Hand-over note after the customer visit

The customer sells low-priced toys through supermarkets and wants a hand-sensing toy quadcopter with four lit guard rings, for children playing indoors. It is a cheap product, and they plan 200,000 a year.

What they need:
- It hovers by itself and moves away from a hand held in front, behind, left, right or underneath. It should notice a hand at its sides from 250 mm.
- It also obeys two controllers that they already stock: a 2.4 GHz remote and a 38 kHz infrared fob.
- It fits a carton insert of 190 x 190 x 45 mm, ready to fly, and weighs no more than 90 g.
- It hovers for 0.11 hours (about six and a half minutes) on a charge, and still climbs briskly when the battery is half used.
- Flying into a flat wall must not bring the blades against it.
- Light shows all round each rotor in a dim room.
- Children push such toys down onto the table. It must take 25 N on its top, standing on its own feet.
- One press of a button on top stops all four rotors, even if the software has hung. A palm or a ceiling that touches the top must not work the button.
- A jammed rotor must not burn out its motor.
- The child changes the battery without tools, with the aircraft either way up. The battery charges outside the aircraft on the customer's USB lead, which is made for one 3.7 V lithium cell and ends in a two-pin BT2.0 connector. Replacement batteries differ in length by up to 2 mm.

Processes and suppliers are open.

## Design

**What the brief means in numbers**

I budget 70 g, but a tally of the pieces points to about 77 g, so I size the lift on 77 g: 19 gf a rotor in hover. "Climbs briskly" I take as 1.5 times the weight, or 29 gf a rotor. The 25 N press puts 6.25 N on each of four feet. With one 3.7 V cell, hover has to stay near 16 W.

**Large slow rotors, geared**

Four rings of 83 mm on an 87 mm square come to 87 + 83 = 170 mm. The three-bladed propellers sweep 68 mm.

A coreless 7 x 16 mm motor gives 0.55 mN m per ampere. A rotor needs an estimated 1.6 mN m at 11,900 rpm to hover, with some 8 % of its lift allowed for losses. Driven directly, that is 1.6 / 0.55 = 2.9 A, and 2.9² x 0.55 ohm = 4.6 W of heat in each motor. A 55 mm propeller at the same thrust needs torque in proportion to its diameter, so still 2.4 A, and about a quarter more ideal power. Both exceed the motor's rated 1.5 A.

One spur stage of 10 to 28 teeth gives 2.8:1. At 90 % efficiency, hover takes 1.6 / (0.55 x 2.8 x 0.9) = 1.2 A and 0.8 W of heat.

| Rotor torque | mN m |
|---|---|
| Hover | 1.6 |
| Full throttle, 14,500 rpm | 2.3 |
| Drive, rated | 1.9 |
| Drive, at the 2.2 A limit | 2.9 |

The drive's two figures stay 5 to 9 % below the same sum at 2.2 and 1.5 A, as a margin. Full throttle is above the continuous rating, so it is for climbs only.

**Drive in a cup**

Module 0.3 puts the motor 5.7 mm inboard of its rotor. At the current limit the tooth force is 2.9 / 4.2 = 0.7 N, about 5 MPa at the tooth root, which moulded plastic carries. The gear is acetal and the pinion PA6, a pair that runs well.

A 1.17 mm steel shaft runs in two sintered bushes of 1.2 mm bore. Their outer ends are 6.5 mm apart, so the 0.03 mm clearance lets the blade tips move 0.03 / 6.5 x 34 = 0.16 mm up or down. The shaft's head takes the propeller's pull under the lower bush.

Motor, bushes and gears sit in one PA6 cup, which snaps up into the frame and ends in the aircraft's foot. PA6 stands the motor's heat and the bushes' oil. The propeller is PP. Two flats drive it, so its screw carries no torque.

**One frame for four rings**

Separate guards would be smaller mouldings. But each foot's 6.25 N acts 35.8 mm inside the ring's edge, and 224 N mm over a joint 8 mm high pulls 28 N on its fastener. Four such joints cost screws and labour, so rings, spokes, motor pods and floor are one translucent ABS moulding.

The spokes are hollow roofs, 6 mm wide with 0.9 mm walls. If the inner spoke took a foot's whole load, its root would see 6.25 x 31 = 194 N mm on a section modulus of about 5.5 mm³, or 35 MPa. ABS yields near 40 MPa. The ring and the other two spokes share the load, but the margin is thin.

**Light in the rings**

Each ring has a channel 2.8 mm wide at its mouth. A bought flexible strip with 12 LEDs stands in it and shines out through the wall. A black ABS rim closes the channel with three hooks.

**Battery and its door**

A 500 mAh cell of 20 x 36 x 8 mm weighs 11.5 g. In hover it gives 4.4 A, less than the sum of the motors' currents because their drivers pulse the supply, and lasts 0.5 / 4.4 = 0.114 h. A 750 mAh cell would add about 6 g and fly longer, but it would cut the lift ratio from 1.6 to about 1.5 before losses. Lift is the scarcer of the two, so I drew 500 mAh, but 0.11 h takes 4.4 x 0.11 / 0.5 = 97 % of that and leaves no reserve. A larger cell is needed, and a larger bay to hold it; their size follows from the final weight.

The cell lies under the frame's floor, between guide walls 20.6 mm apart. A foam pad pushes it against two stops, so the bay takes cells 35.5 to 38.5 mm long. No moulding gate lies over the soft pouch.

A screwed door would need a tool. This one slides aft on rails, held down by the guide walls, so it works either way up. Two latches, 1.5 mm thick and about 11 mm long, bend 0.5 mm at some 3 N each. I estimate 7 to 14 N to pull the door open.

**Sensing, stopping and current**

- **Sides:** a small upright board behind a window at each of the body's four ends carries one proximity chip.
- **Below:** an infrared emitter and a 38 kHz receiver look down on either side of the battery. A black sleeve stops stray light inside the body. The receiver also hears the fob.
- **Main board:** it lies level under the canopy with the radio, gyroscope, barometer and motor drivers.
- **Stop:** each press resets the processor through its own transistor, and pull-downs then switch the motors off. The button sits 0.2 mm below the canopy's top.
- **Jam:** the drivers cut back above 2.2 A. If one motor stays there for 0.3 s, all four stop.

Full throttle draws 7.2 A. The BT2.0 pair is rated for 9 A and the cell for 20 x 0.5 = 10 A.

**Leads**

Motor leads rise in a duct of the cup, run inside the hollow inner spoke and pass under the ring to the board. Strip leads enter through a notch in each ring, and sensor leads run along the bridges between the rings. Every motor, strip and side sensor has its own plug. The cell's connector hangs on leads long enough to be parted outside the bay.

**Moulds for this volume**

At 200,000 a year the plastic pieces are injection moulded. They open along the rotor axes, with 0.75° of draft on most walls. Edges where mould halves slide together lean 3° or more. Only the cup needs slides, for its cooling slots and catches.

**Assembly and service**

1. Press pinions on the motors. Fit bushes, motors, shafts and gears to the cups, and snap the cups into the frame.
2. Lay in the light strips and snap on the rims.
3. Slide in the side sensors, screw down the board and connect the plugs.
4. Set the button on its switch and press on the canopy. Its dowels hold it while the body is turned over.
5. Fit the belly. Four screws pass through belly and frame into the canopy.
6. Screw on the propellers, then fit cell and door.

A propeller changes with one screw. A motor needs the belly and canopy off, to reach its plug, and its propeller off, because the hub can't pass down through the pod.

**Check against the brief**

| Target | Verdict |
|---|---|
| Hovers by itself | To be tested: gyroscope and barometer provided, lift still open |
| 190 x 190 x 45 mm | Open: 170 x 170 x 38 as drawn; the finger guards must stay within the insert |
| 90 g | Open: 70 g budgeted, 77 g by tally as drawn; finger guards, stronger motors and a larger cell must share the other 13 g; to be weighed |
| 0.11 h of hover | Missed on estimate: 0.114 h uses the cell's whole nominal charge |
| Brisk climb at half charge | Missed on estimate: 1.3 times the weight against 1.5 |
| Side hands from 250 mm | To be tested: sensors chosen for 300 mm |
| Hand underneath | To be tested |
| Both controllers | Provided for; to be tested |
| Flat wall | Met: rings reach 7.5 mm beyond the blades, which stand less than 5 mm above the rings' edge, so they stay clear up to a lean of about 56° |
| Light all round | To be tested: strips cover 352° of each ring, but a third of its outside faces the body; if that part stays dark, the rim must let light through |
| 25 N on top | Open: 35 MPa in the inner spoke against some 40, but the ring's wall at its root, which the window for the rim's hook pierces, is not worked out; do so, thicken it if needed, then test |
| One-press stop | Missed in free flight; on the table independent of software, to be tested |
| Palm or ceiling on the button | Open: a steady touch in flight gives at most 0.46 N against the switch's 1.6 N, but in a bump or a push onto the table only the 0.2 mm recess protects; add up the tolerances of switch, board and canopy, and deepen it if they use it up; a soft palm to be tested |
| Jammed rotor | Current limit provided; to be tested |
| Battery change without tools | Provided for; a child's pull on the door to be tested |
| Charging lead, cell length | Lead open: BT2.0 on one 3.7 V cell as asked, but mating half, polarity and charging current must be checked against the customer's lead. Length open: 35.5 to 38.5 mm as drawn; the larger bay must also allow 2 mm of difference |
| Low cost | Open: not costed; pieces, moulds and labour must be priced for 200,000 a year before release |

Lift is the main risk. I expect 31 gf a rotor on a full charge, but a more cautious estimate gives 79 gf for all four, which barely hovers. A thrust stand must settle this before the propeller moulds are cut. The motors must be stronger, to lift 1.5 times the final weight at half charge; their current has to be checked against connector and cell.

The blades turn just above the rings. Walls are kept off, but a finger or a shelf edge at blade height is not. Each rotor needs a guard that keeps a child's fingers out from above, below and the side; it costs weight and lift.

The button needs 1.6 N, while spare lift is at most 4 x 31 - 77 = 47 gf, or 0.46 N. In the air, the aircraft must be held from below to be switched off. A lighter switch is no sure cure, since a hung program adds no lift. Will the customer accept this hold once the guards are on?

Still missing from the model that follows:

1. Add the finger guards. No release without them.
2. Settle motors, cell and bay for the new weight. Release waits for all three.
3. Get the customer's answer on the button before release.

design.py (build123d, millimetres) builds the pieces and their assembly, and ends with product, the parts list, where each made piece names the folder of its shop programs. Its other words: bodies: what moves as one, the first standing still; joins: how the copies of a body hold; joints: a tree, each at 0 in the pose drawn; after: joints that move first; holds_by: the pair that keeps a setting, or hand, or load; flexible: thin and springy; stops: copies that meet at the end of a range; couples: gears, screws, belts and cables; followers: pushed along until they touch; cables: drawn only; order: each copy with the way it comes from, and how far; show: about six seconds of the product at work; comes_out: pulls right out; limbs: a latch, tab or flap that bends as part of its piece; yearly: how many are made in a year; spec: the ratings, loads, sizes and flows of such a product; drives: what moves each axis; balances: it walks, flies, swims or balances. Part 1 of 2:

FILE: design.py
"""Hand-sensing toy quadcopter with four lit guard rings. The tail is +x, the head -x, and the feet stand on z = 0."""
from functools import cache
from math import acos, asin, atan, cos, degrees, pi, radians, sin, sqrt, tan

from build123d import *


WALL = 0.9  # the mouldings' wall
PLATE = 1  # wide flat walls
LEAN = tan(radians(0.75))  # draft, per mm of height
SHUT_OFF = tan(radians(3))  # lean of the edges along which a mould's halves slide together
CORNER_R = 0.5  # half a wall, in the mouldings' inside corners
GATE_ROOM = 0.5  # free in front of a gate's vestige
LEAD_IN = 0.3
PLAY = 0.15  # between mouldings
UP = (Align.CENTER, Align.CENTER, Align.MIN)
DOWN = (Align.CENTER, Align.CENTER, Align.MAX)

# Guard rings
PITCH = 87  # from rotor to rotor
HALF = PITCH / 2
DIAGONAL = HALF * sqrt(2)
RING_R = 41.5
RING_BORE_R = 36.7
RING_BOTTOM = 23
RING_TOP = 31
RING_EDGE = 0.4
RING_SHOULDER_R = 0.6
FLOOR_TOP = RING_BOTTOM + WALL
CHANNEL_IN_R = 37.7
CHANNEL_OUT_R = 40.5
RIM_BOTTOM = 30.3
RIM_TOP = 31.8
RIM_IN_R = CHANNEL_IN_R + PLAY
RIM_PRESS = 0.03  # at its outer edge, against rattling
HOOK_W = 2  # one hook at each spoke
HOOK_Z = 25.2  # its catching face
HOOK_BARB = 0.4
RIM_STOPS = 6
FEED_ANGLE = 12  # of the notch for the light leads, from the inner spoke
CANOPY_REST_ANGLE = 18  # of the two ribs that bear the canopy, from the inner spoke
FEED_W = 2.4
FEED_Z = 28.6

# Spokes and pods
SPOKES = 3
SPOKE_W = 6
SPOKE_EAVES = 25.3
SPOKE_RIDGE = 27.7  # where the roof's slopes would meet
SPOKE_RIDGE_R = 1.6
SPOKE_EAVES_R = 1.2
WIRE_CLIPS = (18, 30)  # radii of the ribs that pinch the motor leads
CLIP_GAP = 1.24
TUNNEL_W = 2  # under the ring, for the motor leads
TUNNEL_TOP = 24.2
POD_R = 6.6  # round the rotor
POD_NOSE_R = 5.6  # round the motor
POD_TOP = 28
POD_WALL = 0.95
POD_CEILING = POD_TOP - WALL
POD_SHOULDER_R = 1
POD_HOLE_D = 4.2  # round the gear's hub
SEAT_TAPER = 0.05  # of the cup's seat
POD_SKIN = [(RING_BOTTOM, 0), (RING_BOTTOM + RING_EDGE, 0), (POD_TOP, 0.06)]  # height, and how far inside the oval
POD_WELL = [(RING_BOTTOM, POD_WALL - 0.2), (RING_BOTTOM + LEAD_IN, POD_WALL), (POD_CEILING, POD_WALL + SEAT_TAPER)]
CATCH_X = 4.2  # two sprung catches of each cup hook over the pod's flanks
CATCH_W = 4
CATCH_Z = 27.15  # their catching faces
CATCH_ROOM = 0.2  # under the barbs when the cup is seated, for the scatter of both mouldings
CATCH_BARB = 0.5
CATCH_SLIT = 1
KEEPER_L = 2.6
DIMPLE_D = 1.6  # in the pod's ceiling, over the pinion's gate

# Gearing: one spur stage of 2.8 to 1
MODULE = 0.3
PINION_TEETH = 10
GEAR_TEETH = 28
SHIFT = 0.3  # plus on the pinion, minus on the gear
PINION_THINNING = 0.02  # with the gear's, the backlash
GEAR_THINNING = 0.06
DEDENDUM = 1.4  # modules
RATIO = GEAR_TEETH / PINION_TEETH
OFFSET = MODULE * (PINION_TEETH + GEAR_TEETH) / 2  # from rotor to motor
POINTING = 0.2  # thinner and lower at the ends that slide into mesh
PINION_Z = 24
PINION_W = 2.8
GEAR_Z = 24.5
GEAR_W = 2
GEAR_HUB_D = 3.4
SPIGOT_D = 3
SPIGOT_FLATS = 2.5
SPIGOT_TOP = 33.4
SHAFT_PRESS = 0.03  # of the wheels on their knurls' mean size; the ridges bite 0.1 more and are not drawn

# Motor, coreless 7 x 16
MOTOR_D = 7
MOTOR_L = 16
MOTOR_FACE = 23.2
MOTOR_SHAFT_D = 1
MOTOR_SHAFT_OUT = 3
MOTOR_NOSE_D = 2.5

# Rotor shaft and its sintered bushes 1.2 x 2.5 x 2
BUSH_BORE = 1.2
BUSH_D = 2.5
BUSH_L = 2
BUSH_Z = (17.3, 21.8)
BUSH_PRESS = 0.03  # in nylon, which neither crazes in oil nor yields at this strain
END_PLAY = 0.15  # at each end
SHAFT_D = BUSH_BORE - 0.03
SHAFT_L = 10.7
KNURL_D = 1.05  # its ridges pass through the bushes
KNURL_L = 3
SHAFT_HEAD_D = 1.9
SHAFT_HEAD_H = 0.6
SHAFT_Z = BUSH_Z[0] - END_PLAY
GEAR_FOOT = BUSH_Z[1] + BUSH_L + END_PLAY

# Motor cup
BOWL_BOTTOM = 18.5
BOWL_SKIN = [(BOWL_BOTTOM, 0.07), (RING_BOTTOM, 0)]
BOWL_EDGE_R = 0.9
CUP_WALL = 0.8
CUP_TOP = 26.8
CUP_PRESS = 0.02  # a side
CUP_SPIGOT = [(RING_BOTTOM, POD_WALL - CUP_PRESS), (CATCH_Z, POD_WALL - CUP_PRESS + SEAT_TAPER)]
RIB_PRESS = 0.04  # on the motor's can, a side
TUBE_D = 8.9
TUBE_BOTTOM = 4.5
TUBE_FLOOR = TUBE_BOTTOM + 0.7
FOOT_D = 4.6
FOOT_EDGE_R = 0.8
BOSS_D = 4.6
BOSS_BOTTOM = 16.5
DUCT_W = 1.6
DUCT_END = 10.3  # from the rotor's axis
VENT_W = 1.2
VENT_PITCH = 4.8
VENT_Z = (11.5, 15)
VENT_DEPTH = 3.4  # through the tube's wall

# Propeller
BLADES = 3
HUB_BOTTOM = 28.4
HUB_TOP = 36
HUB_D = 4.5
COLLAR_D = 5
COLLAR_H = 2.6
HUB_RECESS_D = 2.7
HUB_SEAT = 34.6  # under the screw's head
BLADE_L = 33.5
BLADE_PLAN = [(1, 1.05), (BLADE_L, -0.65), (BLADE_L, -7), (6.3, -9.8), (1, -1.7)]  # leading edge, tip, trailing edge, root
BLADE_TIP_R = 1.5
BLADE_ROWS = [(0, 1.05, -10.6, 35.65, 30.6, 0.75, 1.1), (34, -0.75, -7.15, 34.8, 32.9, 0.45, 0.8)]  # radius; leading and trailing edge across, then high; camber and thickness
BLADE_NOSE = 0.25  # the leading edge's radius, in thicknesses
BLADE_EDGE_T = 0.5  # the trailing edge, as thin as the mould fills
ROTOR_ANGLES = (60, 60, 0, 60)

# Bridges and side sensors: a small upright board behind each window, with emitter and detector in one chip
BRIDGE_END = 55.5
SENSOR_Z = 26.6
SENSOR_X = 52.5  # the back of its board
SENSOR_W = 5.6
SENSOR_H = 5.4
SENSOR_LEADS = (3.7, 3.5)  # between its four holes, across and up
SENSOR_HOLE_D = 0.5
SENSOR_PLAY = 0.05  # at each face, in its slot
SENSOR_WAY = 4.7  # between the slot's ribs
WEB_AT = (46, 48.4)  # two webs tie ring to ring in each bridge
WEB_T = 1.2
WEB_TOP = 28.6  # the sensor's leads pass over them
WINDOW_D = 3.3
WINDOW_MOUTH_D = 4.6

# The frame's floor
WIRE_WINDOW_D = 8  # for the motor plugs
WIRE_WINDOW_AT = 17.1

# Downward sensors: a 3 mm T-1 diode in a black sleeve on the left, a Minicast receiver lying on its lens on the right
EYE_AT = 20.3
EMITTER_Z = 24.6  # behind its flange
DIODE_D = 3
DIODE_L = 5.2
DIODE_FLANGE_D = 3.8
DIODE_FLANGE_H = 1
DIODE_LEG = 4
SLEEVE_D = 4.6
SLEEVE_WALL = 0.5
SLEEVE_BOTTOM = 18
LEG_PITCH = 2.54
LEG_D = 0.5
LEG_HOLE_D = 0.8
RECEIVER = (5, 6.95, 2.8)  # its body: wide, long, thick
RECEIVER_LENS_R = 2
RECEIVER_LENS_AT = 5.4  # from the row of legs
RECEIVER_BEND = 1  # from its body to the row of legs
RECEIVER_AT = 16.15  # the row of legs

# Canopy and button. A star's row is its height, its flanks' radius about the rotors, and its tips' radius
DECK_TOP = 30.4
DECK_BOTTOM = DECK_TOP - PLATE
CANOPY_TOP = 38
PLINTH = [(DECK_TOP, 42.5, 2), (31.6, 43.7, 0.9)]
CROWN = [(31.6, 44.4, 2), (CANOPY_TOP, 45.8, 1.2)]
CROWN_EDGE_R = 0.8
CANOPY_CEILING = CANOPY_TOP - PLATE
CANOPY_ROOM = [(DECK_BOTTOM, 43, 4), (31, 45.2, 1.3), (CANOPY_CEILING, 46.5, 0.5)]
BUTTON_X = 10
BUTTON_D = 9
BUTTON_TOP = CANOPY_TOP - 0.2  # sunk, so that a ceiling or a palm doesn't press it
BUTTON_FLANGE_D = 10.4
BUTTON_CUP = 1.5  # deep, over the switch's knob
BUTTON_LIFT = 0.5  # between flange and canopy, so that no stack of tolerances presses the switch
DOWEL_AT = 32.5  # on every arm but the head, so that the canopy goes on one way only
DOWEL_D = 1.6
DOWEL_PRESS = 0.09  # on the flats of a hexagon, which crush; it keeps the canopy on while the body is turned over for its screws

# Tapping screws
BODY_SCREW_AT = 38
SCREW_D = 1.4
PILOT_D = 1.1
CLEAR_D = 1.6  # in the board and the frame
BODY_CLEAR_D = 1.8  # in the belly
POST_D = 3
BOSS_TOP = 25.9  # the canopy's posts land on bosses of the frame, above the sensor leads
TIE_L = 6.5  # a rib under the deck's neck ties each post to the plinth
TIE_H = 1.5
BODY_SCREW_L = 7
BOARD_SCREW_L = 4
PROP_SCREW_D = 1.2
PROP_SCREW_L = 5
PROP_PILOT_D = 0.95

# Belly and battery door
BOX_L = 51
BOX_W = 31.4
BOX_CORNER_R = 9
BOX_BOTTOM = 13.1
BOX_FLOOR = BOX_BOTTOM + PLATE
BOX_SKIN = [(BOX_BOTTOM, 0.13), (RING_BOTTOM, 0)]  # height, and how far inside the outline
BOX_EDGE_R = 0.9
BOX_ROOM = [(BOX_FLOOR, 1.45), (BOX_FLOOR + 0.4, 1.15), (RING_BOTTOM, PLATE)]
KEEL_BOTTOM = 20
KEEL = [(KEEL_BOTTOM, 44.3, 0.7), (22.1, 41.7, 3.3), (RING_BOTTOM, 41.7, 3.3)]
KEEL_ROOM = [(KEEL_BOTTOM + WALL, 44.7, 0.7), (RING_BOTTOM, 42.7, 2.7)]
TAIL_W = 3.6
TAIL_END = 45.6
TAIL_T = 1.3
PEG_AT = 44
PEG_D = 1.4
SCREW_WELL_D = 4.9
SCREW_SEAT = 22
DOOR_W = 23.5
DOOR_FRONT = -19.4
DOOR_CAP = 16.8  # from here aft the door is the box's whole end
DOOR_CAP_TOP = 19.3
THUMB_R = 8.5
THUMB_DEPTH = 0.3
LUG_L = 6
NOTCH_Y = 13.7
RAIL_BOTTOM = BOX_FLOOR + PLAY
RAIL_TOP = RAIL_BOTTOM + PLATE
RAIL_Y = NOTCH_Y - PLAY
RIB_Y = 10.55  # inside the ribs that carry the rails
GUIDE_Y = 10.3  # inside the belly's two walls, which centre the cell and keep the door's ribs down
GUIDE_BOTTOM = RAIL_TOP + PLAY
GUIDE_TOP = 21.3
GUIDE_T = 1.05
RAMP = 1.2  # long, on all that enters the door's track
LATCH_ROOT = 7.6
LATCH_TIP = -6
LATCH_T = 1.5
LATCH_H = 4.4
LATCH_TOP = RAIL_BOTTOM + LATCH_H
BARB = 0.5
BARB_ANGLE = 55  # to the door's travel; it lets go up to a friction of 0.7
LATCH_BEND = 3.3  # degrees
DOOR_TRAVEL = 36
HOOD_W = 8
HOOD_END = 25.3
HOOD_BOTTOM = 13.8
HOOD_WINDOW_D = 4.4
RECEIVER_Z = HOOD_BOTTOM + WALL + 0.2  # its face

# Cell, lithium polymer 802035; the bay takes 35.5 to 38.5 of length, nose first against a foam pad
CELL_L = 36
CELL_W = 20
CELL_T = 8
CELL_STOP = 17  # behind it
CELL_STOP_Y = 8.3  # the leads leave between the two stops
CELL_X = CELL_STOP - CELL_L / 2
CELL_Z = BOX_FLOOR + THUMB_DEPTH
CELL_PAD = (12, 6, 6)  # wide, high, thick
CELL_PAD_Z = 18.6
CONNECTOR_AT = (20.6, 16.1)  # x and z of the plug and socket, which lie across the bay behind the cell

# Board
BOARD_Z = 27.2
BOARD_T = 0.8
BOARD_TOP = BOARD_Z + BOARD_T
BOARD_FLANK_R = 43.8
BOARD_END = 28.5
BOARD_SCREW_AT = 26.2
BOARD_REST_AT = (14, 4)  # two posts that back the board behind the switch
BOARD_REST_D = 2
BOARD_NOTCH_W = 3  # for the motor leads
BOARD_NOTCH_AT = 17.7
MOTOR_SOCKET_AT = 12.8
SENSOR_SOCKET_AT = (15.6, 20.4, 20.4, 17.2)  # on each arm
LIGHT_SOCKET_AT = (3.5, 13)
CELL_HOLES_AT = 20.2  # for the flying lead
CELL_HOLE_D = 1.1
BAROMETER_AT = (0, -8.3)
AERIAL_AT = (-16, -5.8)
PAD_W = 5
PAD_T = 3
PAD_CORNER_R = 0.5
SWITCH_W = 6  # tactile switch 6 x 6 x 7
SWITCH_H = 7
SWITCH_BODY_H = 3.5
SWITCH_KNOB_D = 3.5
SWITCH_TRAVEL = 0.25
# Plugs: pitch, length beyond the pins, width, socket's height, depth of its well, mated height, width of its key; about their sizes, not their makers' outlines
EZMATE = (1.2, 1.5, 4.5, 1.4, 1, 1.55, 2.2)  # Pico-EZmate, pressed in from above, with level leads
SUR = (0.8, 1.5, 2.1, 2.3, 1.7, 3.6, 0.8)  # JST SUR, upright
BT2 = (2, 2, 3.2, 7, 4.5, 12, 1)  # BT2.0, for one lithium cell

# Light strip
LEDS = 12
STRIP_R = 39.1
STRIP_T = 0.15
STRIP_H = 6
STRIP_GAP = 8  # degrees, at the inner spoke
LED_SIZE = (0.6, 1.6, 0.8)  # 0603

# Leads
WIRE_D = 0.65  # AWG 28 in thin FEP
THIN_WIRE_D = 0.4  # AWG 32
CELL_WIRE_D = 1.2  # AWG 22 in thin FEP
BEND = 3.02  # radius of a lead's bends, in diameters

ROTORS = ("rear right", "front right", "front left", "rear left")
ARMS = [Rot(0, 0, 90 * k) for k in range(4)]  # tail, right, head, left
RINGS = [arm * Pos(HALF, HALF) * Rot(0, 0, 225) for arm in ARMS]  # each with its +x toward the centre
POD_SLOPE = asin((POD_R - POD_NOSE_R) / OFFSET)  # of a pod's straight flanks
FEED_SIDES = (-1, 1, -1, 1)  # each ring's notch opens toward the right or the left arm
FEEDS = [ring * Rot(0, 0, side * FEED_ANGLE) for ring, side in zip(RINGS, FEED_SIDES)]
DOWELS = [arm * Pos(DOWEL_AT, 0) for arm in (ARMS[0], ARMS[1], ARMS[3])]
MOTOR_SOCKETS = [arm * Rot(0, 0, 45) * Pos(MOTOR_SOCKET_AT, 0) * Rot(0, 0, -90) for arm in ARMS]
SENSOR_SOCKETS = [arm * Pos(at, 0) * Rot(0, 0, -90) for arm, at in zip(ARMS, SENSOR_SOCKET_AT)]
LIGHT_SOCKETS = [Pos(x * LIGHT_SOCKET_AT[0], y * LIGHT_SOCKET_AT[1]) * Rot(0, 0, 90 - 90 * y) for x, y in ((1, 1), (-1, 1), (-1, -1), (1, -1))]


def row(count, pitch, middle=0):
    """Places in a row, about its middle."""
    return [middle + (k - (count - 1) / 2) * pitch for k in range(count)]


def outline(points):
    """A polygon; a third number is the radius that rounds its corner."""
    with BuildSketch(mode=Mode.PRIVATE) as sketch:
        with BuildLine():
            Polyline(*[p[:2] for p in points], close=True)
        make_face()
        for x, y, radius in (p for p in points if len(p) == 3):
            fillet(sketch.vertices().sort_by_distance((x, y, 0))[0], radius)
    return sketch.sketch


def turned(points):
    """A body of revolution about z, from (radius, height) points."""
    with BuildPart(mode=Mode.PRIVATE) as body:
        revolve(Plane.XZ * outline(points), Axis.Z)
    return body.part


def stacked(sections, bottom_r=0, top_r=0):
    """A body through (height, sketch) sections, with its bottom or top edge rounded."""
    with BuildPart(mode=Mode.PRIVATE) as body:
        loft([Pos(0, 0, z) * sketch for z, sketch in sections], ruled=True)
        for end, radius in ((0, bottom_r), (-1, top_r)):
            if radius:
                fillet(body.faces().sort_by(Axis.Z)[end].edges(), radius)
    return body.part


def oval(inset):
    """A pod's outline round rotor and motor."""
    big, small = POD_R - inset, POD_NOSE_R - inset
    ax, ay, bx, by = big * sin(POD_SLOPE), big * cos(POD_SLOPE), OFFSET + small * sin(POD_SLOPE), small * cos(POD_SLOPE)
    with BuildSketch(mode=Mode.PRIVATE) as sketch:
        with BuildLine():
            ThreePointArc((ax, ay), (-big, 0), (ax, -ay))
            Line((ax, -ay), (bx, -by))
            ThreePointArc((bx, -by), (OFFSET + small, 0), (bx, by))
            Line((bx, by), (ax, ay))
        make_face()
    return sketch.sketch


def star(flank, tip):
    """The four-pointed outline whose flanks follow the rings."""
    centre = Vector(HALF - sqrt((flank + tip) ** 2 - HALF**2), 0)
    touch = centre + (Vector(HALF, HALF) - centre).normalized() * tip
    waist = HALF - flank / sqrt(2)
    points = [Vector(touch.X, -touch.Y), centre + Vector(tip, 0), touch, Vector(waist, waist), Vector(touch.Y, touch.X)]
    with BuildSketch(mode=Mode.PRIVATE) as sketch:
        with BuildLine():
            for k in range(4):
                turn = [p.rotate(Axis.Z, 90 * k) for p in points]
                ThreePointArc(*turn[:3])
                ThreePointArc(*turn[2:])
        make_face()
    return sketch.sketch


def between_rings(flank, reach):
    """What lies between the four rings, out to the ends of the arms."""
    with BuildSketch(mode=Mode.PRIVATE) as sketch:
        Rectangle(2 * reach, 2 * reach)
        with GridLocations(PITCH, PITCH, 2, 2):
            Circle(flank, mode=Mode.SUBTRACT)
    return sketch.sketch


def hexagon(flats):
    with BuildSketch(mode=Mode.PRIVATE) as sketch:
        RegularPolygon(flats / 2, 6, major_radius=False)
    return sketch.sketch


def box_outline(inset):
    with BuildSketch(mode=Mode.PRIVATE) as sketch:
        RectangleRounded(BOX_L - 2 * inset, BOX_W - 2 * inset, BOX_CORNER_R - inset)
    return sketch.sketch


def oval_body(rows, bottom_r=0, top_r=0):
    return stacked([(z, oval(inset)) for z, inset in rows], bottom_r, top_r)


def star_body(rows, top_r=0):
    return stacked([(z, star(flank, tip)) for z, flank, tip in rows], top_r=top_r)


def box_body(rows, bottom_r=0):
    return stacked([(z, box_outline(inset)) for z, inset in rows], bottom_r)


def drafted_block(length, width, bottom, top, lean=LEAN, end_lean=None):
    """A block of these sizes at its bottom, which narrows upward, or widens if lean is negative; its ends may have a lean of their own."""
    plan = lambda rise: outline([(sx * (length / 2 - (end_lean or lean) * rise), sy * (width / 2 - lean * rise)) for sx, sy in ((-1, -1), (1, -1), (1, 1), (-1, 1))])
    return stacked([(z, plan(z - bottom)) for z in (bottom, top)])


def tapered(points, bottom, top):
    """A polygon drawn up with draft."""
    with BuildPart(mode=Mode.PRIVATE) as body:
        anticlockwise = sum(a[0] * b[1] - a[1] * b[0] for a, b in zip(points, points[1:] + points[:1])) > 0
        extrude(Pos(0, 0, bottom) * outline(points if anticlockwise else points[::-1]), amount=top - bottom, taper=degrees(atan(LEAN)))
    return body.part


def prism(side, y0, y1):
    """An outline of (x, z) points, drawn out along y."""
    return Solid.extrude((Plane.XZ.offset(-y0) * outline(side)).face(), (0, y1 - y0, 0))


def spoke_section(inset):
    """A spoke's roof-shaped section, or the hollow under it."""
    half = SPOKE_W / 2 - inset
    side = [(half, RING_BOTTOM), (half, RING_BOTTOM + RING_EDGE), (half - 0.04, SPOKE_EAVES - 0.5 * inset, SPOKE_EAVES_R - inset)]
    return Plane.YZ * outline(side + [(0, SPOKE_RIDGE - 1.3 * inset, SPOKE_RIDGE_R - inset)] + [(-y, *rest) for y, *rest in reversed(side)])


def sensor_window():
    """With its countersunk mouth; half lies in the frame and half in the canopy."""
    r, back, mouth = WINDOW_D / 2, BRIDGE_END - PLATE, BRIDGE_END - 0.6
    return Pos(0, 0, SENSOR_Z) * Rot(0, 90, 0) * turned([(0, back), (r, back), (r, mouth), (WINDOW_MOUTH_D / 2, BRIDGE_END), (0, BRIDGE_END)])


def cross_wall(start, end, flank, root, edge):
    """A wall from ring to ring across the +x bridge; it thins from the height of its root to that of its edge."""
    lean = 1.5 * LEAN * abs(edge - root)
    front, back = [HALF - sqrt((flank + 0.1) ** 2 - (x - HALF) ** 2) for x in (start, end)]
    plan = lambda less: outline([(start + less, less - front), (end - less, less - back), (end - less, back - less), (start + less, front - less)])
    return stacked(sorted([(root, plan(0)), (edge, plan(lean))], key=lambda section: section[0]))


def sensor_holder(flank):
    """The bridge's end wall, and behind it the ribs between which the sensor's edges slide down."""
    back, front, inner = SENSOR_X - SENSOR_PLAY, SENSOR_X + BOARD_T + SENSOR_PLAY, BRIDGE_END - PLATE
    mouth = SENSOR_Z - LEAD_IN
    with BuildPart(mode=Mode.PRIVATE) as holder:
        add(cross_wall(back - PLATE, BRIDGE_END, flank, FLOOR_TOP, SENSOR_Z))
        add(prism([(back, FLOOR_TOP), (front, FLOOR_TOP), (front, mouth), (front + 0.2, SENSOR_Z), (back - 0.2, SENSOR_Z), (back, mouth)], -SENSOR_W, SENSOR_W), mode=Mode.SUBTRACT)
        with Locations((inner - SENSOR_WAY / 2, 0)):
            add(drafted_block(SENSOR_WAY, SENSOR_WAY, FLOOR_TOP, SENSOR_Z, -LEAN), mode=Mode.SUBTRACT)
    return holder.part


def ring_notches():
    """Under a ring: a window at each spoke for the rim's hook, and the tunnel for the motor leads."""
    with BuildPart(mode=Mode.PRIVATE) as notches:
        with Locations((0, 0, RING_BOTTOM)):
            with PolarLocations(CHANNEL_IN_R - 0.5, SPOKES):
                Box(1.5, HOOK_W + 0.4, HOOK_Z + 0.1 - RING_BOTTOM, align=UP)
        with Locations(((CHANNEL_IN_R + CHANNEL_OUT_R) / 2, 0, RING_BOTTOM)):
            Box(7, TUNNEL_W, TUNNEL_TOP - RING_BOTTOM, align=UP)
    return notches.part


def catch_ways():
    """The notches in a pod's shoulder that the cup's catches fill."""
    sill, room = CATCH_Z - CATCH_ROOM, POD_WALL + CUP_WALL + CATCH_BARB + 0.1
    with BuildPart(mode=Mode.PRIVATE) as ways:
        with Locations((CATCH_X, 0)):
            add(drafted_block(CATCH_W + 2 * PLAY, 2 * POD_R + 1, sill, POD_TOP + 1, -LEAN))
        add(oval_body([(sill, room), (POD_TOP + 1, room + SEAT_TAPER)]), mode=Mode.SUBTRACT)
    return ways.part


def pod_well():
    """The cup's seat. Its ceiling is rounded into the wall except behind the catches, and has a dimple for the pinion's gate."""
    crown = PINION_Z + PINION_W + GATE_ROOM
    with BuildPart(mode=Mode.PRIVATE) as well:
        add(oval_body(POD_WELL))
        with Locations((CATCH_X, 0, RING_BOTTOM)):
            Box(CATCH_W + 2 * PLAY, 3 * POD_R, POD_TOP - RING_BOTTOM, align=UP, mode=Mode.INTERSECT)
        add(oval_body(POD_WELL, top_r=CORNER_R))
        with Locations((OFFSET, 0)):
            add(turned([(0, POD_CEILING), (DIMPLE_D / 2 + LEAD_IN, POD_CEILING), (DIMPLE_D / 2, crown), (0, crown)]))
    return well.part


def ring_root():
    """The blend between a ring's outer wall and the frame's floor."""
    wall = lambda z: RING_R - LEAN * (z - RING_BOTTOM - RING_EDGE)
    top, toe = FLOOR_TOP + PLATE, RING_R + CORNER_R
    return turned([(RING_R - 0.2, RING_BOTTOM), (toe, RING_BOTTOM), (toe, FLOOR_TOP), (wall(FLOOR_TOP), FLOOR_TOP, CORNER_R), (wall(top), top), (RING_R - 0.2, top)])


@cache
def guard():
    """One ring with its light channel, spokes and pod; the inner spoke lies along +x."""
    waist = RING_BOTTOM + RING_EDGE
    lean, floor_lean = LEAN * (RING_TOP - waist), LEAN * (RING_TOP - FLOOR_TOP)
    with BuildPart(mode=Mode.PRIVATE) as spokes:
        with PolarLocations(0, SPOKES):
            add(Solid.extrude(spoke_section(0).face(), (RING_BORE_R + 0.6, 0, 0)))
    with BuildPart(mode=Mode.PRIVATE) as hollows:
        with PolarLocations(0, SPOKES):
            add(Solid.extrude(spoke_section(WALL).face(), (RING_BORE_R - 0.1, 0, 0)))
        add(oval_body([(RING_BOTTOM, -0.02), (POD_TOP, -0.02)]), mode=Mode.SUBTRACT)
        with Locations(*[(x, y, RING_BOTTOM) for x in WIRE_CLIPS for y in row(2, CLIP_GAP + SPOKE_W)]):
            Box(WALL, SPOKE_W, 5, align=UP, mode=Mode.SUBTRACT)
    with BuildPart(mode=Mode.PRIVATE) as ring:
        add(turned([
            (RING_BORE_R + RING_EDGE, RING_BOTTOM), (RING_R - RING_EDGE, RING_BOTTOM), (RING_R, waist),
            (RING_R - lean, RING_TOP, RING_SHOULDER_R), (CHANNEL_OUT_R, RING_TOP),
            (CHANNEL_OUT_R - floor_lean, FLOOR_TOP, CORNER_R), (CHANNEL_IN_R + floor_lean, FLOOR_TOP, CORNER_R), (CHANNEL_IN_R, RING_TOP),
            (RING_BORE_R + lean, RING_TOP, RING_SHOULDER_R), (RING_BORE_R, waist)]))
        add(spokes.part)
        add(oval_body(POD_SKIN, top_r=POD_SHOULDER_R))
        with PolarLocations(CHANNEL_OUT_R - 0.2, RIM_STOPS, 180 / RIM_STOPS):  # the rim stops on these ribs
            add(drafted_block(1.6, 1.05, FLOOR_TOP, RIM_BOTTOM))
        with PolarLocations(RING_R + 0.45, 2, -CANOPY_REST_ANGLE, 2 * CANOPY_REST_ANGLE, endpoint=True):
            add(drafted_block(1.9, 1.1, FLOOR_TOP, DECK_BOTTOM))
        add(hollows.part, mode=Mode.SUBTRACT)
        add(pod_well(), mode=Mode.SUBTRACT)
        add(ring_notches(), mode=Mode.SUBTRACT)
        add(catch_ways(), mode=Mode.SUBTRACT)
        with Locations((0, 0, POD_TOP)):
            Cylinder(POD_HOLE_D / 2, WALL, align=DOWN, mode=Mode.SUBTRACT)
        with Locations((OFFSET + POD_NOSE_R - 0.7 - KEEPER_L / 2, 0)):  # keeps the motor down in its cup
            add(drafted_block(KEEPER_L, PLATE, MOTOR_FACE + 0.2, POD_CEILING, -LEAN))
        with Locations((OFFSET + POD_NOSE_R, 0, RING_BOTTOM)):  # the motor leads leave the pod here
            Box(2 * (POD_NOSE_R - MOTOR_D / 2), TUNNEL_W, 1.8, align=UP, mode=Mode.SUBTRACT)
    return ring.part


@cache
def make_frame():
    """The four guards on one floor. The floor's underside is the cell's ceiling, and has no gate or stub over the cell."""
    flank, collar = RING_R - 0.6, FLOOR_TOP + DOWEL_D
    receiver_l = RECEIVER_BEND + RECEIVER[1]
    with BuildPart() as frame:
        with BuildSketch(Plane.XY.offset(RING_BOTTOM)) as floor:
            add(between_rings(flank, BRIDGE_END))
            with PolarLocations(WIRE_WINDOW_AT, 4, 45):
                Circle(WIRE_WINDOW_D / 2, mode=Mode.SUBTRACT)
            with Locations(((CONNECTOR_AT[0] + CELL_HOLES_AT) / 2, 0)):  # the loops of the cell's leads rise into this window
                RectangleRounded(BT2[2] + 1.6, 2 * GUIDE_Y, 0.5, mode=Mode.SUBTRACT)
            with Locations((0, RECEIVER_AT + receiver_l / 2 - 0.15)):
                RectangleRounded(2 * LEG_PITCH + 1.2, receiver_l + 1, 0.3, mode=Mode.SUBTRACT)
            with Locations((0, -EYE_AT)):
                Circle(SLEEVE_D / 2 + LEAD_IN, mode=Mode.SUBTRACT)
            with PolarLocations(PEG_AT, 4):
                Circle(PEG_D / 2 + 0.2, mode=Mode.SUBTRACT)
        extrude(amount=WALL)
        with BuildPart():
            with Locations(*RINGS):
                add(ring_root())
            extrude(floor.sketch, amount=WALL + CORNER_R, mode=Mode.INTERSECT)
        with Locations(*ARMS):
            add(sensor_holder(flank))
            add([cross_wall(x - WEB_T / 2, x + WEB_T / 2, flank, FLOOR_TOP, WEB_TOP) for x in WEB_AT])
            add(sensor_window(), mode=Mode.SUBTRACT)
        with PolarLocations(BOARD_SCREW_AT, 4):
            add(turned([(0, FLOOR_TOP), (POST_D / 2 + 0.05, FLOOR_TOP), (POST_D / 2, BOARD_Z), (0, BOARD_Z)]))
            add(pilot_hole(PILOT_D, BOARD_Z, RING_BOTTOM), mode=Mode.SUBTRACT)
        with PolarLocations(BODY_SCREW_AT, 4):  # the sensor leads lie in the grooves on either side
            add(turned([(0, FLOOR_TOP), (POST_D / 2 + 0.08, FLOOR_TOP), (POST_D / 2 + 0.05, BOSS_TOP), (0, BOSS_TOP)]))
            add(pilot_hole(CLEAR_D, RING_BOTTOM, BOSS_TOP), mode=Mode.SUBTRACT)
        with Locations(*DOWELS):
            add(turned([(0, FLOOR_TOP), (DOWEL_D / 2 + WALL, FLOOR_TOP), (DOWEL_D / 2 + WALL - 0.03, collar), (0, collar)]))
            add(stacked([(z, hexagon(DOWEL_D - less)) for z, less in ((RING_BOTTOM, DOWEL_PRESS), (collar - LEAD_IN, DOWEL_PRESS), (collar, -0.2))]), mode=Mode.SUBTRACT)
        with Locations(*[(BOARD_REST_AT[0], side * BOARD_REST_AT[1]) for side in (-1, 1)]):
            add(turned([(0, FLOOR_TOP), (BOARD_REST_D / 2, FLOOR_TOP), (BOARD_REST_D / 2 - 0.05, BOARD_Z - 0.1), (0, BOARD_Z - 0.1)]))
        with Locations(*RINGS):
            add(guard())
        with Locations(*[feed * Pos(RING_R - 0.5, 0) for feed in FEEDS]):
            add(drafted_block(2, FEED_W, FEED_Z - 0.6, RING_TOP, -LEAN), mode=Mode.SUBTRACT)
    return frame.part


def pilot_hole(d, mouth, end, taper=0.03):
    """A cored hole for a screw or a shaft, with a lead-in at its mouth."""
    lead = LEAD_IN if end > mouth else -LEAD_IN
    return turned([(0, mouth), (d / 2 + 0.15, mouth), (d / 2 + taper, mouth + lead), (d / 2 - taper, end), (0, end)])


@cache
def make_rim():
    """Closes the light channel; three tapered hooks snap into the windows at the spokes' roots."""
    inner, outer, top = RIM_IN_R, CHANNEL_OUT_R + RIM_PRESS, RIM_TOP - RIM_BOTTOM
    middle, eaves, catch, leg = (inner + outer) / 2, RING_TOP + 0.1 - RIM_BOTTOM, HOOK_Z - RIM_BOTTOM, inner - 0.06
    section = lambda near, far, half: outline([(near, -half), (far, -half), (far, half), (near, half)])
    with BuildPart() as rim:
        with BuildSketch(Plane.XZ):
            with BuildLine():
                Polyline((inner, eaves), (inner, LEAD_IN), (inner + 0.15, 0), (outer - 0.15, 0), (outer, LEAD_IN), (outer, eaves))
                ThreePointArc((outer, eaves), (middle, top), (inner, eaves))
            make_face()
        revolve(axis=Axis.Z)
        with Locations((CHANNEL_OUT_R - GATE_ROOM, 0)):  # a flat beside the canopy keeps the gate's vestige off the channel's wall
            Box(PLATE, RING_R, top, align=(Align.MIN, Align.CENTER, Align.MIN), mode=Mode.SUBTRACT)
        with PolarLocations(0, SPOKES):
            add(stacked([(catch, section(leg, leg + WALL + 0.03, HOOK_W / 2)), (eaves, section(inner + 0.01, leg + PLATE + 0.03, HOOK_W / 2 + SHUT_OFF * (eaves - catch)))]))
            add(stacked([(z, section(near, leg + WALL + 0.03, HOOK_W / 2)) for z, near in ((catch - WALL, leg + 0.05), (catch - 0.2, leg - HOOK_BARB), (catch, leg - HOOK_BARB))]))
    return rim.part


@cache
def make_canopy():
    flank, dowel, tip = RING_R + PLAY, DOWEL_D / 2, RING_BOTTOM + LEAD_IN
    with BuildPart() as canopy:
        extrude(Pos(0, 0, DECK_BOTTOM) * between_rings(flank, BRIDGE_END), amount=PLATE, dir=(0, 0, 1))
        add(star_body(PLINTH))
        add(star_body(CROWN, CROWN_EDGE_R))
        with Locations(*ARMS):
            add(cross_wall(BRIDGE_END - PLATE, BRIDGE_END, flank, DECK_BOTTOM, SENSOR_Z + PLAY))  # clear of the frame's, so that the screws clamp on the posts
        with Locations(*[feed * Pos(CHANNEL_OUT_R + PLAY, 0, DECK_BOTTOM) for feed in FEEDS]):  # keys that fill the rings' notches
            Box(2, FEED_W - 2 * PLAY, RING_TOP - DECK_BOTTOM, align=(Align.MIN, Align.CENTER, Align.MIN))
        add(star_body(CANOPY_ROOM, CORNER_R), mode=Mode.SUBTRACT)
        with PolarLocations(BODY_SCREW_AT, 4):
            add(turned([(0, BOSS_TOP), (POST_D / 2 - 0.03, BOSS_TOP), (POST_D / 2 + 0.02, DECK_BOTTOM), (0, DECK_BOTTOM)]))
            with Locations((-(TIE_L + POST_D) / 2 + 0.3, 0)):
                add(drafted_block(TIE_L, WALL, DECK_BOTTOM - TIE_H, DECK_BOTTOM, -LEAN))
            add(pilot_hole(PILOT_D, BOSS_TOP, DECK_TOP - WALL), mode=Mode.SUBTRACT)
        with Locations(*DOWELS):
            add(turned([(0, tip), (dowel - 0.2, tip), (dowel, tip + LEAD_IN), (dowel, BOSS_TOP), (dowel + 0.15, DECK_BOTTOM), (0, DECK_BOTTOM)]))
        with Locations(*ARMS):
            add(sensor_window(), mode=Mode.SUBTRACT)
        with Locations((BUTTON_X, 0, CANOPY_TOP)):
            Cylinder(BUTTON_D / 2 + 0.2, PLATE, align=DOWN, mode=Mode.SUBTRACT)
    return canopy.part


@cache
def make_power_button():
    """Its cup sits over the switch's knob, which centres it while the canopy is lowered; its flange lies under the canopy."""
    base = BOARD_TOP + SWITCH_H
    top, flange, r, cup = BUTTON_TOP - base, CANOPY_CEILING - BUTTON_LIFT - base, BUTTON_D / 2, SWITCH_KNOB_D / 2 + 0.1
    with BuildPart() as button:
        with BuildSketch(Plane.XZ):
            with BuildLine():
                Polyline((0, top), (0, top - 1.1), (cup - 0.6, top - 1.1), (cup - 0.55, 0), (cup, 0), (cup, LEAD_IN - BUTTON_CUP), (cup + 0.2, -BUTTON_CUP),
                         (cup + WALL - 0.05, -BUTTON_CUP), (cup + WALL, flange), (r - WALL, flange), (r - 0.7, flange - WALL),
                         (BUTTON_FLANGE_D / 2, flange - WALL), (BUTTON_FLANGE_D / 2, flange), (r, flange), (r, top - 0.45), (r - 0.2, top - 0.25))
                TangentArc((0, top), (r - 0.2, top - 0.25), tangent=(1, 0))
            make_face()
        revolve(axis=Axis.Z)
    return button.part


def hood(inset, bottom):
    """The receiver's shade on the belly's right side, or the room in it."""
    start = BOX_W / 2 - PLATE + inset
    length = HOOD_END - inset - start
    return Pos(0, start + length / 2) * drafted_block(HOOD_W - 2 * inset, length, bottom, RING_BOTTOM, -LEAN)


def lug_notches():
    """The room for a latch under each of the belly's two lugs, open downward."""
    inner, outer = GUIDE_Y + WALL - 0.02, NOTCH_Y + 0.03
    return [Pos(0, side * (inner + outer) / 2) * drafted_block(LUG_L + 2 * SHUT_OFF * PLATE, outer - inner, BOX_BOTTOM, DOOR_CAP_TOP, end_lean=SHUT_OFF) for side in (-1, 1)]


def rib_way():
    """The room under the guide walls in which the door's ribs run; its mouth is flared."""
    side = [(DOOR_FRONT, BOX_BOTTOM), (DOOR_CAP + RAMP, BOX_BOTTOM), (DOOR_CAP + RAMP, GUIDE_BOTTOM + 2 * RAMP), (DOOR_CAP - RAMP, GUIDE_BOTTOM),
            (DOOR_FRONT + SHUT_OFF * (GUIDE_BOTTOM - BOX_FLOOR), GUIDE_BOTTOM), (DOOR_FRONT, BOX_FLOOR)]
    return prism(side, -DOOR_W / 2, DOOR_W / 2)


@cache
def make_belly():
    """The star under the frame, with the battery box, the door's track and the receiver's hood."""
    wall_y, guide_y, nose = BOX_W / 2 - WALL / 2, GUIDE_Y + GUIDE_T / 2, 1.75 - BOX_L / 2
    box, shade = box_body(BOX_SKIN, BOX_EDGE_R), hood(0, HOOD_BOTTOM)
    skins = [star_body(KEEL), box, shade]
    under_top = lambda edges: edges.filter_by_position(Axis.Z, 0, RING_BOTTOM - LEAD_IN)
    with BuildPart(mode=Mode.PRIVATE) as keel_pockets:
        add(star_body(KEEL_ROOM))
        add([box, shade], mode=Mode.SUBTRACT)
        fillet(keel_pockets.edges().group_by(Axis.Z)[0], CORNER_R)
    with BuildPart(mode=Mode.PRIVATE) as hood_room:
        add(hood(WALL + 0.1, HOOD_BOTTOM + WALL))
        fillet(under_top(hood_room.edges()), CORNER_R)
    with BuildPart() as belly:
        add(skins)
        fillet(under_top(new_edges(*skins, combined=belly.part)), CORNER_R)
        with Locations((0, 0, RING_BOTTOM)):
            with PolarLocations(TAIL_END - 7, 4):
                Box(14, TAIL_W, TAIL_T, align=DOWN)
        add([keel_pockets.part, box_body(BOX_ROOM), hood_room.part], mode=Mode.SUBTRACT)
        with PolarLocations(BODY_SCREW_AT, 4):
            add(turned([(0, KEEL_BOTTOM + 0.4), (SCREW_WELL_D / 2 - 0.05, KEEL_BOTTOM + 0.4), (SCREW_WELL_D / 2, RING_BOTTOM), (0, RING_BOTTOM)]))
            add(turned([(0, KEEL_BOTTOM), (1.52, KEEL_BOTTOM), (1.48, SCREW_SEAT), (BODY_CLEAR_D / 2, SCREW_SEAT), (BODY_CLEAR_D / 2, RING_BOTTOM), (0, RING_BOTTOM)]), mode=Mode.SUBTRACT)
        with PolarLocations(PEG_AT, 4):
            add(turned([(0, RING_BOTTOM), (PEG_D / 2, RING_BOTTOM), (PEG_D / 2, FLOOR_TOP - LEAD_IN), (PEG_D / 2 - 0.2, FLOOR_TOP), (0, FLOOR_TOP)]))
        with Locations((0, RECEIVER_AT + RECEIVER_LENS_AT, HOOD_BOTTOM)):
            Cylinder(HOOD_WINDOW_D / 2, WALL, align=UP, mode=Mode.SUBTRACT)
        with Locations((0, -EYE_AT, KEEL_BOTTOM)):
            Cylinder(SLEEVE_D / 2 + LEAD_IN, WALL, align=UP, mode=Mode.SUBTRACT)
        for side in (-1, 1):
            with Locations(((nose + CELL_STOP + WALL) / 2, side * guide_y)):  # guide wall
                add(drafted_block(CELL_STOP + WALL - nose, GUIDE_T, BOX_FLOOR, GUIDE_TOP, 0.7 * LEAN))
            with Locations((0, side * (wall_y + guide_y) / 2)):  # the lug carries its middle and takes the door's barb
                add(drafted_block(LUG_L, wall_y - guide_y, BOX_FLOOR, DOOR_CAP_TOP + PLATE, end_lean=SHUT_OFF))
            with Locations((CELL_STOP + PLATE / 2, side * (wall_y + CELL_STOP_Y) / 2)):  # the cell's stop carries its rear end
                add(drafted_block(PLATE, wall_y - CELL_STOP_Y, DOOR_CAP_TOP, RING_BOTTOM))
        add([*lug_notches(), rib_way(), door_cap_room()], mode=Mode.SUBTRACT)
        add(prism([(DOOR_CAP - RAMP, BOX_FLOOR), (DOOR_CAP, BOX_FLOOR - 0.4), (DOOR_CAP, BOX_FLOOR)], -NOTCH_Y - BARB, NOTCH_Y + BARB), mode=Mode.SUBTRACT)  # lead-in of the ledges
    return belly.part


def door_cap_room(play=0, bottom=BOX_BOTTOM - 1):
    """The box's rear end, which belongs to the door."""
    seam = lambda z: (DOOR_CAP + play + SHUT_OFF * (z - (BOX_BOTTOM + DOOR_CAP_TOP) / 2), z)
    return prism([seam(bottom), (BOX_L, bottom), (BOX_L, DOOR_CAP_TOP - play), seam(DOOR_CAP_TOP - play)], -BOX_L, BOX_L)


@cache
def make_battery_door():
    """Slides aft: its rails run on the belly's ledges and its ribs under the guide walls. A sprung latch in each rail catches in front of the belly's lug."""
    front, half, cap = DOOR_FRONT + PLAY, DOOR_W / 2 - PLAY, DOOR_CAP + PLAY
    latch_in, catch, run, rail_end = RAIL_Y - LATCH_T, -LUG_L / 2 - 0.03, 1 / tan(radians(BARB_ANGLE)), LATCH_TIP - 1.2
    front_rail = [(front + 1, half), (front + 3, RAIL_Y), (rail_end, RAIL_Y), (rail_end, half)]
    latch = [(LATCH_ROOT, half), (LATCH_ROOT, latch_in), (catch - 1, latch_in), (LATCH_TIP, latch_in + 0.3), (LATCH_TIP, RAIL_Y - 0.35), (catch - 0.85, NOTCH_Y + BARB),
             (catch - run * BARB, NOTCH_Y + BARB), (catch + run * PLAY, RAIL_Y), (cap + 0.1, RAIL_Y), (cap + 0.1, half)]
    ribs = [(front, rail_end), (LATCH_ROOT, cap + PLATE)]
    with BuildPart() as door:
        add(box_body(BOX_SKIN, BOX_EDGE_R))
        add(box_body(BOX_ROOM), mode=Mode.SUBTRACT)
        add(door_cap_room(PLAY), mode=Mode.INTERSECT)
        with Locations((front, 0, BOX_BOTTOM)):
            Box(DOOR_CAP + 1 - front, 2 * half, PLATE, align=(Align.MIN, Align.CENTER, Align.MIN))
        for side in (-1, 1):
            for start, end in ribs:
                add(prism([(start, BOX_FLOOR), (end, BOX_FLOOR), (end, RAIL_TOP), (start + RAMP, RAIL_TOP), (start, RAIL_TOP - 0.8)], side * RIB_Y, side * half))
            add(prism([(front, BOX_FLOOR), (DOOR_CAP, BOX_FLOOR), (DOOR_CAP, CELL_Z), (front + RAMP, CELL_Z)], *row(2, WALL, side * THUMB_R / 2)))  # runner under the cell
            for rail in (front_rail, latch):
                extrude(Pos(0, 0, RAIL_BOTTOM) * outline([(x, side * y) for x, y in rail]), amount=PLATE, dir=(0, 0, 1))
            add(tapered([(x, side * y) for x, y in latch], RAIL_TOP, LATCH_TOP))
            with Locations((cap + 0.05 + PLATE / 2, side * (half + BOX_W / 2 - WALL / 2) / 2)):  # ties the latch's root to the cap
                add(drafted_block(PLATE + 0.1, BOX_W / 2 - WALL / 2 - half, BOX_FLOOR, LATCH_TOP))
            for nose in (front + 1, LATCH_TIP):
                add(prism([(nose, RAIL_BOTTOM), (nose + 2 * RAMP, RAIL_BOTTOM), (nose, RAIL_BOTTOM + 0.4)], side * half, side * BOX_W), mode=Mode.SUBTRACT)
        for z, r, mode in ((BOX_FLOOR, THUMB_R + 0.6, Mode.ADD), (BOX_BOTTOM, THUMB_R, Mode.SUBTRACT)):  # thumb recess, and the wall behind it
            with BuildSketch(Plane.XY.offset(z)):
                with Locations((DOOR_CAP, 0)):
                    Circle(r)
                    Rectangle(2 * r, 2 * r, align=(Align.MIN, Align.CENTER), mode=Mode.SUBTRACT)
            extrude(amount=THUMB_DEPTH, mode=mode)
    return door.part


def cup_crown():
    """The cup's spigot, slit so that each flank is a sprung catch; still solid inside."""
    plug, tip = CUP_SPIGOT[0][1], POD_WELL[-1][1] - CATCH_BARB
    with BuildPart(mode=Mode.PRIVATE) as catches:
        add(oval_body(CUP_SPIGOT))
        add(oval_body([(CATCH_Z, tip), (CATCH_Z + 0.15, tip), (POD_TOP - 0.05, plug + 0.15)]))
        with Locations((CATCH_X, 0)):
            add(drafted_block(CATCH_W + 0.1, 3 * POD_R, RING_BOTTOM, POD_TOP), mode=Mode.INTERSECT)
    with BuildPart(mode=Mode.PRIVATE) as crown:
        add(oval_body([CUP_SPIGOT[0], (CUP_TOP - LEAD_IN, plug + SEAT_TAPER), (CUP_TOP, plug + 0.2)]))
        with Locations((CATCH_X, 0)):
            add(drafted_block(CATCH_W + 0.1 + 2 * CATCH_SLIT, 3 * POD_R, RING_BOTTOM, POD_TOP, -LEAN), mode=Mode.SUBTRACT)
        add(catches.part)
    return crown.part

@cache
def make_motor_cup():
    """Gear case, motor tube and foot in one; it carries the motor and both bushes, and snaps up into the pod."""
    seat, tube, bush, neck = MOTOR_FACE - MOTOR_L, TUBE_D / 2, (BUSH_D - BUSH_PRESS) / 2, BUSH_BORE / 2 + 0.35
    room, boss_top, bore = CUP_SPIGOT[0][1] + CUP_WALL, BUSH_Z[1] + BUSH_L - 0.2, MOTOR_D / 2 + 0.02
    tube_top, bore_top = tube + LEAN * (RING_BOTTOM - TUBE_BOTTOM), bore + 0.9 * LEAN * (CUP_TOP - seat)
    with BuildPart() as cup:
        add(oval_body(BOWL_SKIN, BOWL_EDGE_R))
        add(cup_crown())
        add(oval_body([(BOWL_BOTTOM + CUP_WALL, room + 0.06), (POD_TOP, room - 0.04)]), mode=Mode.SUBTRACT)
        with Locations((OFFSET, 0)):
            add(turned([(0, 0), (FOOT_D / 2 - 0.06, 0, FOOT_EDGE_R), (FOOT_D / 2, TUBE_BOTTOM), (tube, TUBE_BOTTOM, FOOT_EDGE_R), (tube_top, RING_BOTTOM), (0, RING_BOTTOM)]))
        with Locations((DUCT_END + WALL - 1.5, 0)):
            add(drafted_block(3, DUCT_W + 2 * WALL - 0.1, TUBE_BOTTOM, RING_BOTTOM, -LEAN))
        add(turned([(0, BOSS_BOTTOM), (BOSS_D / 2, BOSS_BOTTOM), (BOSS_D / 2 + 0.05, BOWL_BOTTOM + 0.5), (BOSS_D / 2 - 0.02, boss_top), (0, boss_top)]))
        with Locations((OFFSET, 0)):
            add(turned([(0, WALL + 0.1), (FOOT_D / 2 - WALL - 0.1, WALL + 0.1), (FOOT_D / 2 - WALL - 0.03, TUBE_FLOOR), (bore - 0.55, TUBE_FLOOR), (bore - 0.5, seat),
                        (bore, seat), (bore_top, CUP_TOP), (0, CUP_TOP)]), mode=Mode.SUBTRACT)
            with PolarLocations(MOTOR_D / 2 - RIB_PRESS, 3, 60):  # ribs that grip the can
                add(stacked([(z, outline([(x, -w), (0.6, -w - 0.4), (0.6, w + 0.4), (x, w)])) for z, x, w in ((seat, 0, 0.25), (RING_BOTTOM - 0.6, 0, 0.06), (RING_BOTTOM, 0.3, 0.05))]))
        with Locations((DUCT_END - 1.5, 0)):
            add(drafted_block(3, DUCT_W - 0.1, TUBE_FLOOR, RING_BOTTOM, -LEAN), mode=Mode.SUBTRACT)
        with Locations((DUCT_END, 0)):
            add(drafted_block(4, TUNNEL_W + 0.4, RING_BOTTOM, CUP_TOP, -LEAN), mode=Mode.SUBTRACT)
        add(turned([(0, TUBE_BOTTOM), (bush + 0.24, TUBE_BOTTOM), (bush + 0.08, BOSS_BOTTOM), (bush, BOSS_BOTTOM + LEAD_IN), (bush, BUSH_Z[0] + BUSH_L), (neck, BUSH_Z[0] + BUSH_L),
                    (neck, BUSH_Z[1]), (bush, BUSH_Z[1]), (bush, boss_top - LEAD_IN), (bush + 0.15, boss_top), (0, boss_top)]), mode=Mode.SUBTRACT)  # bush seats, and the lower one's way past the tube
        extrude(vent_section(), amount=VENT_DEPTH, mode=Mode.SUBTRACT)
    return cup.part


def vent_section():
    """The motor's two cooling slots, on a plane just outboard of the tube."""
    with BuildSketch(mode=Mode.PRIVATE) as sketch:
        with Locations(*[(y, sum(VENT_Z) / 2) for y in row(2, VENT_PITCH)]):
            SlotOverall(VENT_Z[1] - VENT_Z[0], VENT_W, rotation=90)
    return Plane.YZ.offset(OFFSET - TUBE_D / 2) * sketch.sketch


def gear_outline(teeth, shift, thinning, phase, less=0):
    """Involute teeth of 20 degrees, made thinner and lower by less; the first stands phase pitches from +x."""
    pressure, pitch_r = radians(20), MODULE * teeth / 2
    base, tip, root = pitch_r * cos(pressure), pitch_r + MODULE * (1 + shift) - less, pitch_r - MODULE * (DEDENDUM - shift)
    half = (MODULE * (pi / 2 + 2 * shift * tan(pressure)) - thinning - less) / (2 * pitch_r) + tan(pressure) - pressure
    start = max(base, root)
    flank = [(r, half - tan(acos(base / r)) + acos(base / r)) for r in (start, (start + tip) / 2, tip)]
    foot = [(root, flank[0][1])] if root < base else []
    polar = lambda r, a: (r * cos(a), r * sin(a))
    with BuildSketch(mode=Mode.PRIVATE) as sketch:
        with BuildLine():
            for k in range(teeth):
                at, step = 2 * pi * (k + phase) / teeth, 2 * pi / teeth
                for side in (-1, 1):
                    ThreePointArc(*[polar(r, at + side * a) for r, a in flank])
                    if foot:
                        Line(*[polar(r, at + side * a) for r, a in foot + flank[:1]])
                Line(polar(tip, at - flank[2][1]), polar(tip, at + flank[2][1]))
                Line(polar(root, at + flank[0][1]), polar(root, at + step - flank[0][1]))
        make_face()
    return sketch.sketch


def spigot_outline(play):
    with BuildSketch(mode=Mode.PRIVATE) as sketch:
        Circle(SPIGOT_D / 2 + play)
        Rectangle(2 * SPIGOT_D, SPIGOT_FLATS + 2 * play, mode=Mode.INTERSECT)
    return sketch.sketch


@cache
def make_gear():
    """Pressed on the rotor shaft's knurl until the shaft meets the bore's floor, which sets the end play; its spigot drives the propeller by two flats and takes its screw."""
    hub, shoulder, mouth, bore = GEAR_HUB_D / 2, HUB_BOTTOM - 0.2, SHAFT_D / 2, (KNURL_D - SHAFT_PRESS) / 2
    floor, teeth = SHAFT_Z + SHAFT_L, (GEAR_TEETH, -SHIFT, GEAR_THINNING, 0.5)
    with BuildPart() as gear:
        extrude(Pos(0, 0, GEAR_Z + LEAD_IN) * gear_outline(*teeth), amount=GEAR_W - LEAD_IN, dir=(0, 0, 1))
        add(stacked([(GEAR_Z, gear_outline(*teeth, POINTING)), (GEAR_Z + LEAD_IN, gear_outline(*teeth))]))
        add(turned([(0, GEAR_FOOT), (hub - 0.2, GEAR_FOOT), (hub, GEAR_Z), (hub + 0.1, GEAR_Z + GEAR_W), (hub + 0.05, shoulder), (0, shoulder)]))
        add(stacked([(shoulder, spigot_outline(0)), (SPIGOT_TOP - LEAD_IN, spigot_outline(-0.05)), (SPIGOT_TOP, spigot_outline(-0.15))]))
        add(turned([(0, GEAR_FOOT), (mouth + 0.15, GEAR_FOOT), (mouth, GEAR_FOOT + LEAD_IN), (mouth, floor - KNURL_L - 0.3), (bore, floor - KNURL_L), (bore, floor), (0, floor)]), mode=Mode.SUBTRACT)
        add(pilot_hole(PROP_PILOT_D, SPIGOT_TOP, HUB_SEAT - PROP_SCREW_L - 0.5), mode=Mode.SUBTRACT)
    return gear.part


@cache
def make_pinion():
    """Pressed on until the motor's shaft meets the bore's floor."""
    teeth = (PINION_TEETH, SHIFT, PINION_THINNING, 0)
    with BuildPart() as pinion:
        extrude(gear_outline(*teeth), amount=PINION_W - LEAD_IN, dir=(0, 0, 1))
        add(stacked([(PINION_W - LEAD_IN, gear_outline(*teeth)), (PINION_W, gear_outline(*teeth, POINTING))]))
        add(pilot_hole(MOTOR_SHAFT_D - SHAFT_PRESS, 0, MOTOR_FACE + MOTOR_SHAFT_OUT - PINION_Z, 0), mode=Mode.SUBTRACT)
    return pinion.part


def shaft_profile(d):
    r, head, tip, step = d / 2, SHAFT_HEAD_D / 2, KNURL_D / 2, SHAFT_L - KNURL_L
    return [(0, -SHAFT_HEAD_H), (head - 0.2, -SHAFT_HEAD_H), (head, 0.2 - SHAFT_HEAD_H), (head, -0.1), (head - 0.1, 0), (r, 0),
            (r, step - 0.2), (tip, step), (tip, SHAFT_L - LEAD_IN), (tip - 0.12, SHAFT_L), (0, SHAFT_L)]


@cache
def make_rotor_shaft():
    """Its head takes the propeller's pull under the lower bush."""
    with BuildPart() as shaft:
        add(turned(shaft_profile(SHAFT_D)))
    return shaft.part


def blade_section(radius, lead, trail, lead_z, trail_z, camber, thick):
    """A cambered aerofoil with a round nose and a thin trailing edge."""
    middle, middle_z, nose = (lead + trail) / 2, (lead_z + trail_z) / 2 + camber, BLADE_NOSE * thick
    with BuildSketch(mode=Mode.PRIVATE) as sketch:
        with BuildLine():
            back, face = [ThreePointArc((lead - nose, lead_z + 2 * s * nose), (middle, middle_z + s * thick), (trail, trail_z + s * BLADE_EDGE_T)) for s in (0.5, -0.5)]
            ThreePointArc(back @ 0, (lead, lead_z), face @ 0)
            Line(back @ 1, face @ 1)
        make_face()
    return Plane.YZ.offset(radius) * sketch.sketch


@cache
def make_propeller_b():
    """Turns anticlockwise, seen from above."""
    collar, recess = HUB_TOP - COLLAR_H, HUB_RECESS_D / 2
    with BuildPart(mode=Mode.PRIVATE) as blade:
        loft([blade_section(*r) for r in BLADE_ROWS], ruled=True)
        with BuildSketch(Plane.XY.offset(HUB_BOTTOM)) as plan:
            add(outline(BLADE_PLAN[::-1]))
            fillet(plan.vertices().group_by(Axis.X)[-1], BLADE_TIP_R)
        extrude(amount=HUB_TOP - HUB_BOTTOM, mode=Mode.INTERSECT)
    with BuildPart() as propeller:
        add(turned([(0, HUB_BOTTOM), (HUB_D / 2, HUB_BOTTOM), (HUB_D / 2 + 0.06, collar), (COLLAR_D / 2, collar + 0.3), (COLLAR_D / 2, HUB_TOP), (0, HUB_TOP)]))
        with PolarLocations(0, BLADES):
            add(blade.part)
        add(stacked([(HUB_BOTTOM, spigot_outline(0.15)), (HUB_BOTTOM + LEAD_IN, spigot_outline(0.04)), (SPIGOT_TOP, spigot_outline(-0.01))]), mode=Mode.SUBTRACT)
        with BuildSketch(Plane.XY.offset(SPIGOT_TOP)):  # a groove across the socket's floor clears the gear's gate either way round
            add(spigot_outline(-0.01))
            Rectangle(2 * SPIGOT_D, WALL, mode=Mode.INTERSECT)
        extrude(amount=GATE_ROOM, mode=Mode.SUBTRACT)
        add(turned([(0, SPIGOT_TOP), (PROP_SCREW_D / 2 + 0.1, SPIGOT_TOP), (PROP_SCREW_D / 2 + 0.1, HUB_SEAT), (recess - 0.05, HUB_SEAT), (recess, HUB_TOP), (0, HUB_TOP)]), mode=Mode.SUBTRACT)
    return propeller.part


@cache
def make_propeller_a():
    """Turns clockwise, seen from above."""
    with BuildPart() as propeller:
        mirror(make_propeller_b(), about=Plane.XZ)
    return propeller.part


def board_outline():
    with BuildSketch(mode=Mode.PRIVATE) as sketch:
        add(between_rings(BOARD_FLANK_R, BOARD_END))
        with PolarLocations(BOARD_NOTCH_AT + 3, 4, 45):
            SlotCenterToCenter(6, BOARD_NOTCH_W, mode=Mode.SUBTRACT)
    return sketch.sketch


@cache
def make_main_board():
    with BuildPart() as board:
        with BuildSketch():
            add(board_outline())
            with PolarLocations(BOARD_SCREW_AT, 4):
                Circle(CLEAR_D / 2, mode=Mode.SUBTRACT)
            with Locations(*[(x, 0) for x in row(2, BT2[0], CELL_HOLES_AT)]):
                Circle(CELL_HOLE_D / 2, mode=Mode.SUBTRACT)
            with Locations(*[(x, -EYE_AT) for x in row(2, LEG_PITCH)], *[(x, RECEIVER_AT) for x in row(3, LEG_PITCH)], AERIAL_AT):
                Circle(LEG_HOLE_D / 2, mode=Mode.SUBTRACT)
        extrude(amount=BOARD_T)
    return board.part


def sensor_outline():
    with BuildSketch(mode=Mode.PRIVATE) as sketch:
        RectangleRounded(SENSOR_W, SENSOR_H, 0.5)
    return sketch.sketch


@cache
def make_side_infrared_sensor():
    """The bare board; its chip looks along +z."""
    with BuildPart() as board:
        with BuildSketch():
            add(sensor_outline())
            with GridLocations(*SENSOR_LEADS, 2, 2):
                Circle(SENSOR_HOLE_D / 2, mode=Mode.SUBTRACT)
        extrude(amount=BOARD_T)
    return board.part
